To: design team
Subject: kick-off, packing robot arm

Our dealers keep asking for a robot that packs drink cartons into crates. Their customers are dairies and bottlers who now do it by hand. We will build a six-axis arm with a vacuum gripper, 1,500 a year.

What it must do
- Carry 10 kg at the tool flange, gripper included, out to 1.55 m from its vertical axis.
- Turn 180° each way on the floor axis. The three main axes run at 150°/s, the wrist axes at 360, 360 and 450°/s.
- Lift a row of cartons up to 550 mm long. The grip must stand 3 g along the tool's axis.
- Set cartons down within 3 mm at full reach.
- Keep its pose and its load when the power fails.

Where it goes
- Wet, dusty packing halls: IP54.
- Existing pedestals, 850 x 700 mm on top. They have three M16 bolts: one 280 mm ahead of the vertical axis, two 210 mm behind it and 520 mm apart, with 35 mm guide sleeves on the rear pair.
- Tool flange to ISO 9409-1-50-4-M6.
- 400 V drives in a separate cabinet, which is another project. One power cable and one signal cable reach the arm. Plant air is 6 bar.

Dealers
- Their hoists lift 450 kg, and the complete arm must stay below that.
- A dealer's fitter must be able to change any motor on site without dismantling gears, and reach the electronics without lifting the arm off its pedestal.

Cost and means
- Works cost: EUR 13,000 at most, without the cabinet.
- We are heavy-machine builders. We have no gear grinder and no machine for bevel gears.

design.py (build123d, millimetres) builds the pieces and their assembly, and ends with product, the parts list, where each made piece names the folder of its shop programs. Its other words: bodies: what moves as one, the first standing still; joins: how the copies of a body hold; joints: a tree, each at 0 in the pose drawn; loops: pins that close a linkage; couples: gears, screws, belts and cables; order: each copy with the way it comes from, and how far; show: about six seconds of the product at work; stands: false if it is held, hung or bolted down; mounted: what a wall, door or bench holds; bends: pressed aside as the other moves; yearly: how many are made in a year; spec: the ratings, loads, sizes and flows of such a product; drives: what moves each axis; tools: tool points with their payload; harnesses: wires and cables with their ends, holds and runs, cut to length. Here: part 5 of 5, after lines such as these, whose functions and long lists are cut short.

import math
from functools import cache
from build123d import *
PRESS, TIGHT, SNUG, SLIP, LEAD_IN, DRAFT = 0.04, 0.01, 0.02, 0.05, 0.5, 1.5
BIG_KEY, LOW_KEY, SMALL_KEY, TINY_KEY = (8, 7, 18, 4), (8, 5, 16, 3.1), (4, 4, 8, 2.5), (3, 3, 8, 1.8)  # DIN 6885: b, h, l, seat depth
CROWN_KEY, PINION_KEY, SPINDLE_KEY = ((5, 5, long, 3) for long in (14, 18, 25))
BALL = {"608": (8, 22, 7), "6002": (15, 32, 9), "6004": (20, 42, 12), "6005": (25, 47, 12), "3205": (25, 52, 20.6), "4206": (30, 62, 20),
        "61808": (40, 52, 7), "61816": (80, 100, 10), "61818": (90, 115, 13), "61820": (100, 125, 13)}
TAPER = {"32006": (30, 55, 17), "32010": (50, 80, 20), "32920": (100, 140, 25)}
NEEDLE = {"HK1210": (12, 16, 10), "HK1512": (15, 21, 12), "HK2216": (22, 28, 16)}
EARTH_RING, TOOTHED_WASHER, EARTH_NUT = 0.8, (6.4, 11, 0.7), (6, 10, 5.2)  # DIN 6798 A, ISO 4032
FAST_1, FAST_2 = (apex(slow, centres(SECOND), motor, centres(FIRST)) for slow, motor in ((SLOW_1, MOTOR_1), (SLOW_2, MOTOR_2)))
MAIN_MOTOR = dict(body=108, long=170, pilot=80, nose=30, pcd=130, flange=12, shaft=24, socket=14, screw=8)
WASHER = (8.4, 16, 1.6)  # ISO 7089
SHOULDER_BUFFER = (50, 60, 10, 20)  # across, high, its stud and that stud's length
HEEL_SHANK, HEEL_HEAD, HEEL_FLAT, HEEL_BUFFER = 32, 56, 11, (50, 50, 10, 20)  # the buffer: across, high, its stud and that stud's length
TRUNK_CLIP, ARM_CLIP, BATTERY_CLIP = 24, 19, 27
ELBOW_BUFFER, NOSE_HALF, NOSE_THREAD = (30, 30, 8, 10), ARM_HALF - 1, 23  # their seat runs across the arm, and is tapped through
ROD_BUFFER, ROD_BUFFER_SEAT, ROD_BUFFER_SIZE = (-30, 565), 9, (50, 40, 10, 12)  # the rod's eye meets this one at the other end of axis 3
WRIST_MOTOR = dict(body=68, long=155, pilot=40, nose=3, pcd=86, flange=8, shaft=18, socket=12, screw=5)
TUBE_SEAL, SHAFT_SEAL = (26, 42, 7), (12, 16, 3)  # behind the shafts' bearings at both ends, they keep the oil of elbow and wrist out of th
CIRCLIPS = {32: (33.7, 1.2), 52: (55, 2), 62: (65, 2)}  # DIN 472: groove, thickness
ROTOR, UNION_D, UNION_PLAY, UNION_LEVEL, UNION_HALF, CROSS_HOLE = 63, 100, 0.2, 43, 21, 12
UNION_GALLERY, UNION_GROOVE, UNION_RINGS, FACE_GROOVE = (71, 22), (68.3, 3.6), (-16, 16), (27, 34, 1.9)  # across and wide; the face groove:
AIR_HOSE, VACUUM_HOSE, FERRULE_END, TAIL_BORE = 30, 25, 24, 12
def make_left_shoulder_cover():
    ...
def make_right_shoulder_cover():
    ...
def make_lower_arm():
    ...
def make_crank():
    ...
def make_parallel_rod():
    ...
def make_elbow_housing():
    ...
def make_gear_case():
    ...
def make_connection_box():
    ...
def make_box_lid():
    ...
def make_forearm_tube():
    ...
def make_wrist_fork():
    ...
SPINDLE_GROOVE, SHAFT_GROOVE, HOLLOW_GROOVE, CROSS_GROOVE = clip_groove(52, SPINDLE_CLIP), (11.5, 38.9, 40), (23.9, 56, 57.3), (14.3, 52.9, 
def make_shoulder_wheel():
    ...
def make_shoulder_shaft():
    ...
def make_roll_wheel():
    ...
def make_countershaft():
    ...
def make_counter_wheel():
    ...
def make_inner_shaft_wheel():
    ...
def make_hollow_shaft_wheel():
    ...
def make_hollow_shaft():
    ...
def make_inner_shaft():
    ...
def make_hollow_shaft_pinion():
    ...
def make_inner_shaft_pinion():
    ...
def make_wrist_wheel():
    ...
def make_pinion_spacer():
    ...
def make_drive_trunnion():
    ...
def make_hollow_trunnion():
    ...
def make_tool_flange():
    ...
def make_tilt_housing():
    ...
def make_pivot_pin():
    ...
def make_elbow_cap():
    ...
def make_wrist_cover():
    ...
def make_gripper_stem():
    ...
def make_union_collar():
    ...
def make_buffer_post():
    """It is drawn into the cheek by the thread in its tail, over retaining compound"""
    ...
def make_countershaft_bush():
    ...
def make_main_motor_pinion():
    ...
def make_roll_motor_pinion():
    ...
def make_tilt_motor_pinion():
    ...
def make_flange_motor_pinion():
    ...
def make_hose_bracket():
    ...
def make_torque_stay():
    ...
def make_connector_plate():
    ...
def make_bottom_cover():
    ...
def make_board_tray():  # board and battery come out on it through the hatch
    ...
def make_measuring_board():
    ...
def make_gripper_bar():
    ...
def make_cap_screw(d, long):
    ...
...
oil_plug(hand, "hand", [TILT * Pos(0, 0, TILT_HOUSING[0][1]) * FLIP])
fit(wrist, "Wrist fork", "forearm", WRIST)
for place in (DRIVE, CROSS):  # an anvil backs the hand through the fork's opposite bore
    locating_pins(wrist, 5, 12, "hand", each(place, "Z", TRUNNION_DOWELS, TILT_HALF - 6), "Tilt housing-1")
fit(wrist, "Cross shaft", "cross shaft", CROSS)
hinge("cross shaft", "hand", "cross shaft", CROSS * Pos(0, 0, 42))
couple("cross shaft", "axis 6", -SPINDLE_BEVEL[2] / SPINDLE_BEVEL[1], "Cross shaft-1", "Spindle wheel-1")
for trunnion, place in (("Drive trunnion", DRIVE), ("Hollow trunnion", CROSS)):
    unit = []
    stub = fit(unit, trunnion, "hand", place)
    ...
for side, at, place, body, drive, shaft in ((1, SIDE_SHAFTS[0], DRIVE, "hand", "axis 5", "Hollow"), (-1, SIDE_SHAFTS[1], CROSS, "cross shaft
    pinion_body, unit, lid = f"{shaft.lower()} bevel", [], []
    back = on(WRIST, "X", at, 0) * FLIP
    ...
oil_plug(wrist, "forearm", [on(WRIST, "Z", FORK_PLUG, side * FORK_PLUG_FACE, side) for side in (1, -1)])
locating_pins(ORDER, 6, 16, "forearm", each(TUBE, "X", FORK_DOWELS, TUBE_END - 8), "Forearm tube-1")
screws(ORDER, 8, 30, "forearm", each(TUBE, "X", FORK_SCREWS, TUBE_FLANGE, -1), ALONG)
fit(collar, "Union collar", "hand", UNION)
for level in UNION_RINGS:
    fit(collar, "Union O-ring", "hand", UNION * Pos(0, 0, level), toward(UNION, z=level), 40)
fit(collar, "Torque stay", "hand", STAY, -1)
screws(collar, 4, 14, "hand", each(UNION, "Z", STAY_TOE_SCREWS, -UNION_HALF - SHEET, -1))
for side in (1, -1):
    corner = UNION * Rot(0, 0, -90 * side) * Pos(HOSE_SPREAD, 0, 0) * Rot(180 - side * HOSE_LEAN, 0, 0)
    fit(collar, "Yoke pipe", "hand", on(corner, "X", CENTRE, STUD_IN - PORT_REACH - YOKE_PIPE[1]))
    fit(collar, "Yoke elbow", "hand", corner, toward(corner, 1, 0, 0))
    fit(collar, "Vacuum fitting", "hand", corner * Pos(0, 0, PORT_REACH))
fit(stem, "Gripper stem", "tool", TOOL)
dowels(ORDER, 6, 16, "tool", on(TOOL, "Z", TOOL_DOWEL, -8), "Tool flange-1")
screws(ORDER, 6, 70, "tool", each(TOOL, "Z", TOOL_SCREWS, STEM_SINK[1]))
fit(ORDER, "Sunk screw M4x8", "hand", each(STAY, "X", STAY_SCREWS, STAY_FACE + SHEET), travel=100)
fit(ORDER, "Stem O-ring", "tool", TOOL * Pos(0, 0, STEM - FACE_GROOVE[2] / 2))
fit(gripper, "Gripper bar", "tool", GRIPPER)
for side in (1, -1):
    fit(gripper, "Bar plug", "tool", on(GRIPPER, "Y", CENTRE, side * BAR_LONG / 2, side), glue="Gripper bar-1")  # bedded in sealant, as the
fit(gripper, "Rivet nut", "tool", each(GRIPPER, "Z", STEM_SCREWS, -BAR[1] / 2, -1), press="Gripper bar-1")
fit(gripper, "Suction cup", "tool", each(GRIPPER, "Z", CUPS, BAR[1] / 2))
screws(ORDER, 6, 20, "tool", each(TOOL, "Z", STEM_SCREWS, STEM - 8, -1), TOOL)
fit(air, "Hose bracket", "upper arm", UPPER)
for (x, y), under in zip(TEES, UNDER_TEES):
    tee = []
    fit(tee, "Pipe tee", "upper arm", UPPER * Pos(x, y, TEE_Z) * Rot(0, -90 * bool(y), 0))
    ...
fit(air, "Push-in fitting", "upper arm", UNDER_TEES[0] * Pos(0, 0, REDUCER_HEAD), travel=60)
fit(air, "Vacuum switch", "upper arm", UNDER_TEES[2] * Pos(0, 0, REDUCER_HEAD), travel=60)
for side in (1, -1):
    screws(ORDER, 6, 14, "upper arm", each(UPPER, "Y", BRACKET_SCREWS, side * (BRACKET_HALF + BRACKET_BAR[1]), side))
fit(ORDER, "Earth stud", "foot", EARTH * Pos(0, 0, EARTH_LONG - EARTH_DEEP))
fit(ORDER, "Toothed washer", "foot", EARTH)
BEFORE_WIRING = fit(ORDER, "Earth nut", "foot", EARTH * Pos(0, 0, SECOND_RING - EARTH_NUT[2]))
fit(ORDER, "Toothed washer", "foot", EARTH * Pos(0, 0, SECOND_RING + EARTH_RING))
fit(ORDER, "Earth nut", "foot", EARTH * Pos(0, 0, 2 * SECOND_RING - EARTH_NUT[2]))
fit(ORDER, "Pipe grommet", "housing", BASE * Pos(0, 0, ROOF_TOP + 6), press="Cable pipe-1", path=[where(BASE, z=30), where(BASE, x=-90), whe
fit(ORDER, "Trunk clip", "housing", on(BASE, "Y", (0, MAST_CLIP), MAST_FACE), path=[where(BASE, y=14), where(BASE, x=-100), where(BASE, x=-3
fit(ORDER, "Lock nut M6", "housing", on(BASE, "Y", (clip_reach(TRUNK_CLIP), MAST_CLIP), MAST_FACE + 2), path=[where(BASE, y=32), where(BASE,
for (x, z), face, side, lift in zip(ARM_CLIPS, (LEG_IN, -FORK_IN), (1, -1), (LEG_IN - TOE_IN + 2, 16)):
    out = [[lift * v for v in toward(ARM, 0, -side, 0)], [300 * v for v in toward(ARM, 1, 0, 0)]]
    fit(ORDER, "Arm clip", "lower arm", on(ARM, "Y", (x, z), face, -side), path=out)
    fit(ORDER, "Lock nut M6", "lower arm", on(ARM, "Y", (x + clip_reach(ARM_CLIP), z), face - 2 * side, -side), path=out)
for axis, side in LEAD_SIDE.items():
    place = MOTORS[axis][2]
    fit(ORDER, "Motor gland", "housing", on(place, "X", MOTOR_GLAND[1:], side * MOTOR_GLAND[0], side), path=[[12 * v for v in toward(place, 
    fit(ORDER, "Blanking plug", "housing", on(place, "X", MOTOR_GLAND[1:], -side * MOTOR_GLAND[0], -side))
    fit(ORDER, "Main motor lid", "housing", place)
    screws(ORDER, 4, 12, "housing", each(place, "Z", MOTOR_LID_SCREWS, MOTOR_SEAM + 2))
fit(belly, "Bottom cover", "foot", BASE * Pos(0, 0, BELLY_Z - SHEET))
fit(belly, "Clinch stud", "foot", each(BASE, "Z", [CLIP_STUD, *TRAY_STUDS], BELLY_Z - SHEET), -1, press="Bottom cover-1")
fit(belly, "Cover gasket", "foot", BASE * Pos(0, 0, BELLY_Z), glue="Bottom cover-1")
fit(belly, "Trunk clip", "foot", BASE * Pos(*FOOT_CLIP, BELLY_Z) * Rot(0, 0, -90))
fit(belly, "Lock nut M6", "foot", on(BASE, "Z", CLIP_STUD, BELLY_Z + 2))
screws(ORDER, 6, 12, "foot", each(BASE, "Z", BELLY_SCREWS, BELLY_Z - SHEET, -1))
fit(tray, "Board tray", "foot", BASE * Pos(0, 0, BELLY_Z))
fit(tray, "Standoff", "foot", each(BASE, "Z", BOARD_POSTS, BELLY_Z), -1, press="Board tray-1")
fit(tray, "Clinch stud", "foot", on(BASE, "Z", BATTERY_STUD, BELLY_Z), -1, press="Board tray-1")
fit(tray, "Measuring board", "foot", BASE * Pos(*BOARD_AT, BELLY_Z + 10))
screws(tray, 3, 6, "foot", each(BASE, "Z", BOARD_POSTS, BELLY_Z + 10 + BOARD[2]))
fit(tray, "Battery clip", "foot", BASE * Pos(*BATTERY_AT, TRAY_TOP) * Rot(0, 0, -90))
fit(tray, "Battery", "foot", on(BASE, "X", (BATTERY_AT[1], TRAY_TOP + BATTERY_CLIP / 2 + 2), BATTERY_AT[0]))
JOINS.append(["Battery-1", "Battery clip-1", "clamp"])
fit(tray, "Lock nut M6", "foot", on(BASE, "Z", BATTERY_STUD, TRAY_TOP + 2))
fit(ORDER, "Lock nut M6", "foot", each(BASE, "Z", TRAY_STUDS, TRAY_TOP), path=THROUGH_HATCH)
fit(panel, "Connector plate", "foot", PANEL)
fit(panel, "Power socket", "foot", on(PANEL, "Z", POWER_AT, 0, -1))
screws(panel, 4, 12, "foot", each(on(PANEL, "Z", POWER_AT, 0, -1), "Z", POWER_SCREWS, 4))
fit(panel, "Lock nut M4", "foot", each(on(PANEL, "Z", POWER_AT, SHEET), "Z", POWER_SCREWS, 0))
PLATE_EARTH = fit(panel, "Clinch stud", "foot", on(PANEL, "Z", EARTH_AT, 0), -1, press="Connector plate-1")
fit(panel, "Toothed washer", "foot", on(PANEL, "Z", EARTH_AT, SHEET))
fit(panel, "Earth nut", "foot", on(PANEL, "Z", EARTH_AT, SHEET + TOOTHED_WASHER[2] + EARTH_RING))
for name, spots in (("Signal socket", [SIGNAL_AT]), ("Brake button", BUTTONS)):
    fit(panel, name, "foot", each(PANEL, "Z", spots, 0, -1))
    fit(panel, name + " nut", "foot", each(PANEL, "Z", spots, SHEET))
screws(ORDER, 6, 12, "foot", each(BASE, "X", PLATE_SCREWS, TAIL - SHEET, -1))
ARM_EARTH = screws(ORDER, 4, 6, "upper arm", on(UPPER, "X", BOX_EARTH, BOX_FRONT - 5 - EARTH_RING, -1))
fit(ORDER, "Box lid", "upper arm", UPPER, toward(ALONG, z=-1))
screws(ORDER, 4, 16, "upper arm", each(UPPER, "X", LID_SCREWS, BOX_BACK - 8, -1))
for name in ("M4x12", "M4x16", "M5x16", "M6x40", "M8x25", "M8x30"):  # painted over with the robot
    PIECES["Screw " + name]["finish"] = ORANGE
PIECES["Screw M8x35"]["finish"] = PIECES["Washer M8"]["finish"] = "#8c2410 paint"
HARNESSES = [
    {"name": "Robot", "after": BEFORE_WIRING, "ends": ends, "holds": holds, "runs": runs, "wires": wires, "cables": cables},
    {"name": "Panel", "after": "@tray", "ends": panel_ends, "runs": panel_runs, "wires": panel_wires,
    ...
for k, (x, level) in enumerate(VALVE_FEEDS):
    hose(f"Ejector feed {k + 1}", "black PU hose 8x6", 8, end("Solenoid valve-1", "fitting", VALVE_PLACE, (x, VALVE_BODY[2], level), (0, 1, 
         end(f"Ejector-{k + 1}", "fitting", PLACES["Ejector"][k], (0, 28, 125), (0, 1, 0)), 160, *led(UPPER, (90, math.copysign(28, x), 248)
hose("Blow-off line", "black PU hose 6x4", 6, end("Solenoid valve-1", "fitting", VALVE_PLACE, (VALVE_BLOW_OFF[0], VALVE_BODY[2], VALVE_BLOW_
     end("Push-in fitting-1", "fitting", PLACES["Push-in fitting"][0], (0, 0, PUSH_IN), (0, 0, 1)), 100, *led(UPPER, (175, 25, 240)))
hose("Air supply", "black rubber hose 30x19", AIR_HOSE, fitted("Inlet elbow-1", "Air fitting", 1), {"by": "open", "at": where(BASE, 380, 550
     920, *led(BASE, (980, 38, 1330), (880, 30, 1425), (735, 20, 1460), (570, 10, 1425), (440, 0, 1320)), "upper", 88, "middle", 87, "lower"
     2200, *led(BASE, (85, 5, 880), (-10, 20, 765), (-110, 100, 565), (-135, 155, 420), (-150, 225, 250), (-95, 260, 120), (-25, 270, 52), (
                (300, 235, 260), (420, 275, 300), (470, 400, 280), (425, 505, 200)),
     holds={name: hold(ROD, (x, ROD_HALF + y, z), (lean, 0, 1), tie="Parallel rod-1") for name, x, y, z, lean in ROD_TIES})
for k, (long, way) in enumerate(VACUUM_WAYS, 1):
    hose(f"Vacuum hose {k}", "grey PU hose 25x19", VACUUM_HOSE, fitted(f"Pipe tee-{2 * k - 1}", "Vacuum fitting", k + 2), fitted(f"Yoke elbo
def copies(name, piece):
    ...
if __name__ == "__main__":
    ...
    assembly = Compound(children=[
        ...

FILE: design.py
        *copies("Main motor rotor", make_motor_rotor(MAIN_MOTOR)),  # Main motor rotor
        *copies("Main motor pinion", make_main_motor_pinion()),  # Main motor pinion
        *copies("Grooved pin 4x24", make_dowel(4 + PRESS, 24)),  # Grooved pin 4x24
        *copies("Shoulder buffer", make_buffer(*SHOULDER_BUFFER)),  # Shoulder buffer
        *copies("Buffer post", make_buffer_post()),  # Buffer post
        *copies("Heel buffer", make_buffer(*HEEL_BUFFER)),  # Heel buffer
        *copies("Lower arm", make_lower_arm()),  # Lower arm
        *copies("Arm clip", make_p_clip(ARM_CLIP)),  # Arm clip
        *copies("Screw M6x20", make_cap_screw(6, 20)),  # Screw M6x20
        *copies("Screw M6x50", make_cap_screw(6, 50)),  # Screw M6x50
        *copies("Elbow buffer", make_buffer(*ELBOW_BUFFER)),  # Elbow buffer
        *copies("Rod buffer", make_buffer(*ROD_BUFFER_SIZE)),  # Rod buffer
        *copies("Bearing 61820 outer ring", make_ball_ring(BALL["61820"], True)),  # Bearing 61820 outer ring
        *copies("Bearing 61820 inner ring", make_ball_ring(BALL["61820"], False)),  # Bearing 61820 inner ring
        *copies("Crank", make_crank()),  # Crank
        *copies("Parallel rod", make_parallel_rod()),  # Parallel rod
        *copies("Bearing 4206 outer ring", make_ball_ring(BALL["4206"], True)),  # Bearing 4206 outer ring
        *copies("Bearing 4206 inner ring", make_ball_ring(BALL["4206"], False)),  # Bearing 4206 inner ring
        *copies("Support ring", make_ring(30, 40, 6)),  # Support ring
        *copies("Circlip 62", make_circlip(62, *CIRCLIPS[62])),  # Circlip 62
        *copies("Pivot pin", make_pivot_pin()),  # Pivot pin
        *copies("Screw M10x60", make_cap_screw(10, 60)),  # Screw M10x60
        *copies("Lip seal 100x120x12", make_lip_seal(100, 120, 12)),  # Lip seal 100x120x12
        *copies("Bearing 32920 outer ring", make_taper_ring(TAPER["32920"], True)),  # Bearing 32920 outer ring
        *copies("Bearing 32920 inner ring", make_taper_ring(TAPER["32920"], False)),  # Bearing 32920 inner ring
        *copies("Shoulder shaft", make_shoulder_shaft()),  # Shoulder shaft
        *copies("Shoulder wheel", make_shoulder_wheel()),  # Shoulder wheel
        *copies("Screw M12x90", make_cap_screw(12, 90)),  # Screw M12x90
        *copies("Bearing 32010 outer ring", make_taper_ring(TAPER["32010"], True)),  # Bearing 32010 outer ring
        *copies("Bearing 32010 inner ring", make_taper_ring(TAPER["32010"], False)),  # Bearing 32010 inner ring
        *copies("Shim 50x58", make_shim(50, 58)),  # Shim 50x58
        *copies("Left shoulder cover", make_left_shoulder_cover()),  # Left shoulder cover
        *copies("Washer M8", make_ring(*WASHER)),  # Washer M8
        *copies("Screw M8x35", make_cap_screw(8, 35)),  # Screw M8x35
        *copies("Right shoulder cover", make_right_shoulder_cover()),  # Right shoulder cover
        *copies("Elbow housing", make_elbow_housing()),  # Elbow housing
        *copies("Bearing 61816 outer ring", make_ball_ring(BALL["61816"], True)),  # Bearing 61816 outer ring
        *copies("Bearing 61816 inner ring", make_ball_ring(BALL["61816"], False)),  # Bearing 61816 inner ring
        *copies("Bearing 61818 outer ring", make_ball_ring(BALL["61818"], True)),  # Bearing 61818 outer ring
        *copies("Bearing 61818 inner ring", make_ball_ring(BALL["61818"], False)),  # Bearing 61818 inner ring
        *copies("Bearing 608 outer ring", make_ball_ring(BALL["608"], True)),  # Bearing 608 outer ring
        *copies("Bearing 608 inner ring", make_ball_ring(BALL["608"], False)),  # Bearing 608 inner ring
        *copies("Shim 90x100", make_shim(90, 100)),  # Shim 90x100
        *copies("Forearm tube", make_forearm_tube()),  # Forearm tube
        *copies("Hollow shaft", make_hollow_shaft()),  # Hollow shaft
        *copies("Lip seal 12x16x3", make_lip_seal(*SHAFT_SEAL)),  # Lip seal 12x16x3
        *copies("Lip seal 26x42x7", make_lip_seal(*TUBE_SEAL)),  # Lip seal 26x42x7
        *copies("Needle bearing HK1210", make_needle_bearing(*NEEDLE["HK1210"])),  # Needle bearing HK1210
        *copies("Bearing 6005 outer ring", make_ball_ring(BALL["6005"], True)),  # Bearing 6005 outer ring
        *copies("Bearing 6005 inner ring", make_ball_ring(BALL["6005"], False)),  # Bearing 6005 inner ring
        *copies("Roll wheel", make_roll_wheel()),  # Roll wheel
        *copies("Screw M5x20", make_cap_screw(5, 20)),  # Screw M5x20
        *copies("Key 8x5x16", make_key(LOW_KEY)),  # Key 8x5x16
        *copies("Key 4x4x8", make_key(SMALL_KEY)),  # Key 4x4x8
        *copies("Hollow shaft pinion", make_hollow_shaft_pinion()),  # Hollow shaft pinion
        *copies("Hollow shaft wheel", make_hollow_shaft_wheel()),  # Hollow shaft wheel
        *copies("Shaft circlip 25", make_shaft_circlip(*HOLLOW_GROOVE)),  # Shaft circlip 25
        *copies("Inner shaft", make_inner_shaft()),  # Inner shaft
        *copies("Inner shaft pinion", make_inner_shaft_pinion()),  # Inner shaft pinion
        *copies("Inner shaft wheel", make_inner_shaft_wheel()),  # Inner shaft wheel
        *copies("Shaft circlip 12", make_shaft_circlip(*SHAFT_GROOVE)),  # Shaft circlip 12
        *copies("Countershaft", make_countershaft()),  # Countershaft
        *copies("Countershaft bush", make_countershaft_bush()),  # Countershaft bush
        *copies("Key 3x3x8", make_key(TINY_KEY)),  # Key 3x3x8
        *copies("Counter wheel", make_counter_wheel()),  # Counter wheel
        *copies("Dowel 6x16", make_dowel(6, 16)),  # Dowel 6x16
        *copies("Gear case", make_gear_case()),  # Gear case

        *copies("Screw M6x40", make_cap_screw(6, 40)),  # Screw M6x40
        *copies("Wrist motor", make_motor_case(WRIST_MOTOR)),  # Wrist motor
        *copies("Wrist motor brake", make_motor_brake(WRIST_MOTOR)),  # Wrist motor brake
        *copies("Wrist motor resolver", make_motor_resolver(WRIST_MOTOR)),  # Wrist motor resolver
        *copies("Wrist motor rotor", make_motor_rotor(WRIST_MOTOR)),  # Wrist motor rotor
        *copies("Roll motor pinion", make_roll_motor_pinion()),  # Roll motor pinion
        *copies("Grooved pin 3x18", make_dowel(3 + PRESS, 18)),  # Grooved pin 3x18
        *copies("Screw M5x16", make_cap_screw(5, 16)),  # Screw M5x16
        *copies("Tilt motor pinion", make_tilt_motor_pinion()),  # Tilt motor pinion
        *copies("Flange motor pinion", make_flange_motor_pinion()),  # Flange motor pinion
        *copies("Shim 22x30", make_shim(22, 30)),  # Shim 22x30
        *copies("Lip seal 30x45x5", make_lip_seal(30, 45, 5)),  # Lip seal 30x45x5
        *copies("Bearing 32006 outer ring", make_taper_ring(TAPER["32006"], True)),  # Bearing 32006 outer ring
        *copies("Bearing 32006 inner ring", make_taper_ring(TAPER["32006"], False)),  # Bearing 32006 inner ring
        *copies("Elbow cap", make_elbow_cap()),  # Elbow cap
        *copies("Connection box", make_connection_box()),  # Connection box
        *copies("Harness gland", make_gland(32, 19.5)),  # Harness gland
        *copies("Harness gland nut", make_nut(32, 38, 4)),  # Harness gland nut
        *copies("Valve gland", make_gland(12, 5.2)),  # Valve gland
        *copies("Valve gland nut", make_nut(12, 15, 4)),  # Valve gland nut
        *copies("Screw M4x12", make_cap_screw(4, 12)),  # Screw M4x12
        *copies("Tilt housing", make_tilt_housing()),  # Tilt housing
        *copies("Spindle wheel", make_spindle_wheel()),  # Spindle wheel
        *copies("Spindle washer", make_ring(6.6, 22, 2)),  # Spindle washer
        *copies("Shim 25x32", make_shim(25, 32)),  # Shim 25x32
        *copies("Bearing 3205 outer ring", make_ball_ring(BALL["3205"], True)),  # Bearing 3205 outer ring
        *copies("Bearing 3205 inner ring", make_ball_ring(BALL["3205"], False)),  # Bearing 3205 inner ring
        *copies("Circlip 52", make_circlip(52, *CIRCLIPS[52])),  # Circlip 52
        *copies("Lip seal 40x52x7", make_lip_seal(40, 52, 7)),  # Lip seal 40x52x7
        *copies("Tool flange", make_tool_flange()),  # Tool flange
        *copies("Key 5x5x25", make_key(SPINDLE_KEY)),  # Key 5x5x25
        *copies("Screw M5x12", make_cap_screw(5, 12)),  # Screw M5x12
        *copies("Wrist fork", make_wrist_fork()),  # Wrist fork
        *copies("Cross shaft", make_cross_shaft()),  # Cross shaft
        *copies("Lip seal 40x47x4", make_lip_seal(40, 47, 4)),  # Lip seal 40x47x4
        *copies("Bearing 61808 outer ring", make_ball_ring(BALL["61808"], True)),  # Bearing 61808 outer ring
        *copies("Bearing 61808 inner ring", make_ball_ring(BALL["61808"], False)),  # Bearing 61808 inner ring
        *copies("Shim 40x45", make_shim(40, 45)),  # Shim 40x45
        *copies("Dowel 5x12", make_dowel(5, 12)),  # Dowel 5x12
        *copies("Diamond pin 5x12", make_diamond_pin(5, 12, shank=6)),  # Diamond pin 5x12
        *copies("Drive trunnion", make_drive_trunnion()),  # Drive trunnion
        *copies("Screw M5x25", make_cap_screw(5, 25)),  # Screw M5x25
        *copies("Bevel pinion", make_bevel_pinion()),  # Bevel pinion
        *copies("Needle bearing HK2216", make_needle_bearing(*NEEDLE["HK2216"])),  # Needle bearing HK2216
        *copies("Pinion spacer", make_pinion_spacer()),  # Pinion spacer
        *copies("Circlip 32", make_circlip(32, *CIRCLIPS[32])),  # Circlip 32
        *copies("Key 5x5x18", make_key(PINION_KEY)),  # Key 5x5x18
        *copies("Pinion washer", make_ring(5.5, 18, 2)),  # Pinion washer
        *copies("Wrist wheel", make_wrist_wheel()),  # Wrist wheel
        *copies("Shim 15x21", make_shim(15, 21)),  # Shim 15x21
        *copies("Key 5x5x14", make_key(CROWN_KEY)),  # Key 5x5x14
        *copies("Crown wheel", make_crown_wheel(False)),  # Crown wheel
        *copies("Flanged crown wheel", make_crown_wheel(True)),  # Flanged crown wheel
        *copies("Screw M5x40", make_cap_screw(5, 40)),  # Screw M5x40
        *copies("Bearing 6002 outer ring", make_ball_ring(BALL["6002"], True)),  # Bearing 6002 outer ring
        *copies("Bearing 6002 inner ring", make_ball_ring(BALL["6002"], False)),  # Bearing 6002 inner ring
        *copies("Wrist cover", make_wrist_cover()),  # Wrist cover
        *copies("Hollow trunnion", make_hollow_trunnion()),  # Hollow trunnion
        *copies("Needle bearing HK1512", make_needle_bearing(*NEEDLE["HK1512"])),  # Needle bearing HK1512
        *copies("Shaft circlip 15", make_shaft_circlip(*CROSS_GROOVE)),  # Shaft circlip 15
        *copies("Screw M8x30", make_cap_screw(8, 30)),  # Screw M8x30
        *copies("Gripper stem", make_gripper_stem()),  # Gripper stem
        *copies("Gripper bar", make_gripper_bar()),  # Gripper bar
        *copies("Bar plug", make_bar_plug()),  # Bar plug
        *copies("Rivet nut", make_rivet_nut()),  # Rivet nut
        *copies("Suction cup", make_suction_cup()),  # Suction cup
        *copies("Union collar", make_union_collar()),  # Union collar
        *copies("Union O-ring", make_o_ring(ROTOR, 3)),  # Union O-ring
        *copies("Stem O-ring", make_o_ring(FACE_GROOVE[0], 2.5)),  # Stem O-ring
        *copies("Torque stay", make_torque_stay()),  # Torque stay
        *copies("Screw M4x14", make_cap_screw(4, 14)),  # Screw M4x14
        *copies("Screw M6x70", make_cap_screw(6, 70)),  # Screw M6x70
        *copies("Sunk screw M4x8", make_sunk_screw(4, 8)),  # Sunk screw M4x8
        *copies("Yoke pipe", make_yoke_pipe()),  # Yoke pipe

        *copies("Yoke elbow", pipe_fitting(*FITTINGS["Yoke elbow"])),  # Yoke elbow
        *copies("Vacuum fitting", make_hose_fitting(VACUUM_HOSE)),  # Vacuum fitting
        *copies("Hose bracket", make_hose_bracket()),  # Hose bracket
        *copies("Pipe tee", pipe_fitting(*FITTINGS["Pipe tee"])),  # Pipe tee
        *copies("Corner elbow", pipe_fitting(*FITTINGS["Corner elbow"])),  # Corner elbow
        *copies("Inlet elbow", pipe_fitting(*FITTINGS["Inlet elbow"])),  # Inlet elbow
        *copies("Pipe plug", make_pipe_plug()),  # Pipe plug
        *copies("Reducing bush", make_pipe_plug(reducer=True)),  # Reducing bush
        *copies("Push-in fitting", make_push_in_fitting()),  # Push-in fitting
        *copies("Solenoid valve", make_solenoid_valve()),  # Solenoid valve
        *copies("Ejector", make_ejector()),  # Ejector
        *copies("Air reservoir", make_air_reservoir()),  # Air reservoir
        *copies("Air fitting", make_hose_fitting(AIR_HOSE)),  # Air fitting
        *copies("Vacuum switch", make_vacuum_switch()),  # Vacuum switch
        *copies("Screw M6x14", make_cap_screw(6, 14)),  # Screw M6x14
        *copies("Bottom cover", make_bottom_cover()),  # Bottom cover
        *copies("Cover gasket", make_cover_gasket()),  # Cover gasket
        *copies("Earth stud", make_earth_stud()),  # Earth stud
        *copies("Toothed washer", make_ring(*TOOTHED_WASHER)),  # Toothed washer
        *copies("Earth nut", make_nut(*EARTH_NUT)),  # Earth nut
        *copies("Board tray", make_board_tray()),  # Board tray
        *copies("Standoff", make_standoff()),  # Standoff
        *copies("Measuring board", make_measuring_board()),  # Measuring board
        *copies("Screw M3x6", make_cap_screw(3, 6)),  # Screw M3x6
        *copies("Battery clip", make_p_clip(BATTERY_CLIP)),  # Battery clip
        *copies("Battery", make_battery()),  # Battery
        *copies("Connector plate", make_connector_plate()),  # Connector plate
        *copies("Power socket", make_power_socket()),  # Power socket
        *copies("Lock nut M4", make_lock_nut(4, 7, 3.2, 5)),  # Lock nut M4
        *copies("Signal socket", make_signal_socket()),  # Signal socket
        *copies("Signal socket nut", make_nut(20, 24, 4)),  # Signal socket nut
        *copies("Brake button", make_push_button()),  # Brake button
        *copies("Brake button nut", make_nut(12, 14, 4)),  # Brake button nut
        *copies("Motor gland", make_gland(20, 10, 7)),  # Motor gland
        *copies("Blanking plug", make_blanking_plug()),  # Blanking plug
        *copies("Main motor lid", make_motor_lid()),  # Main motor lid
        *copies("Box lid", make_box_lid()),  # Box lid
        *copies("Screw M4x6", make_cap_screw(4, 6)),  # Screw M4x6
        *copies("Screw M4x16", make_cap_screw(4, 16)),  # Screw M4x16
    ])

# axis: rated and peak torque at the joint, speed, and the axis that its motor also turns with
# The peaks are what the drives' current limits give; that of axis 3 is set for the rod's pins, those of the wrist for its gears.
# The motor of axis 6 turns with axis 4 as well, and the speed of axis 3 is the crank's
RATINGS = {1: (760, 1800, 150, None), 2: (760, 1800, 150, None), 3: (760, 1200, 150, 2), 4: (55, 90, 360, None), 5: (50, 75, 360, 4), 6: (15, 27, 450, 5)}
# six angles and the time: out of the crate, round to the infeed with the gripper turned along it, down to pick, up and tipped over the guide rail, back, and down into the crate
CYCLE = [(0, -30, 20, 0, 10, 0, 1), (-95, -40, 10, 0, 30, 85, 1.3), (-95, -14, 18, 0, -4, 85, 0.8), (-50, -25, -48, 60, 45, -90, 1.3), (0, -30, 20, 0, 10, 0, 1.2), (0, 0, 0, 0, 0, 0, 0.9)]

product = {
    "name": "Six-axis packing robot with parallel rod and vacuum gripper",
    "yearly": 1500,
    "pieces": PIECES,
    "bodies": BODIES,
    "joins": JOINS,
    "joints": JOINTS,
    "loops": LOOPS,
    "couples": COUPLES,
    "bends": [["Stop boot-1", "Stop holder-1"]],
    "drives": [{"joint": f"axis {axis}", "by": list(MOTORS[axis][:2]), "rated": rated, "peak": peak, "speed": speed, "brake": True, **({"with": f"axis {also}"} if also else {})}
               for axis, (rated, peak, speed, also) in RATINGS.items()],
    "tools": [{"on": "Tool flange-1", "at": where(TOOL), "payload_kg": 10}],
    "harnesses": HARNESSES,
    "order": ORDER,
    "stands": False,
    "mounted": ["Foot-1"],
    "show": [{"move": {f"axis {k + 1}": angle for k, angle in enumerate(angles)}, "seconds": seconds} for *angles, seconds in CYCLE],
    "spec": {"grams": 386000, "volts": 400, "ip": 54,
             "mates": [["Tool flange-1", "PCD 50"]],
             "loads": [{"on": "Gripper bar-1", "newtons": 300, "way": [0, 0, -1], "at": where(GRIPPER)}, {"in": "Pipe tee-2", "bar": 6}],  # the payload at 3 g
             "flows": [{"of": "air", "bar": 6, "in": where(PLACES["Air fitting"][0], z=20), "out": where(PLACES["Solenoid valve"][0], z=10), "bore": 5}]},
}
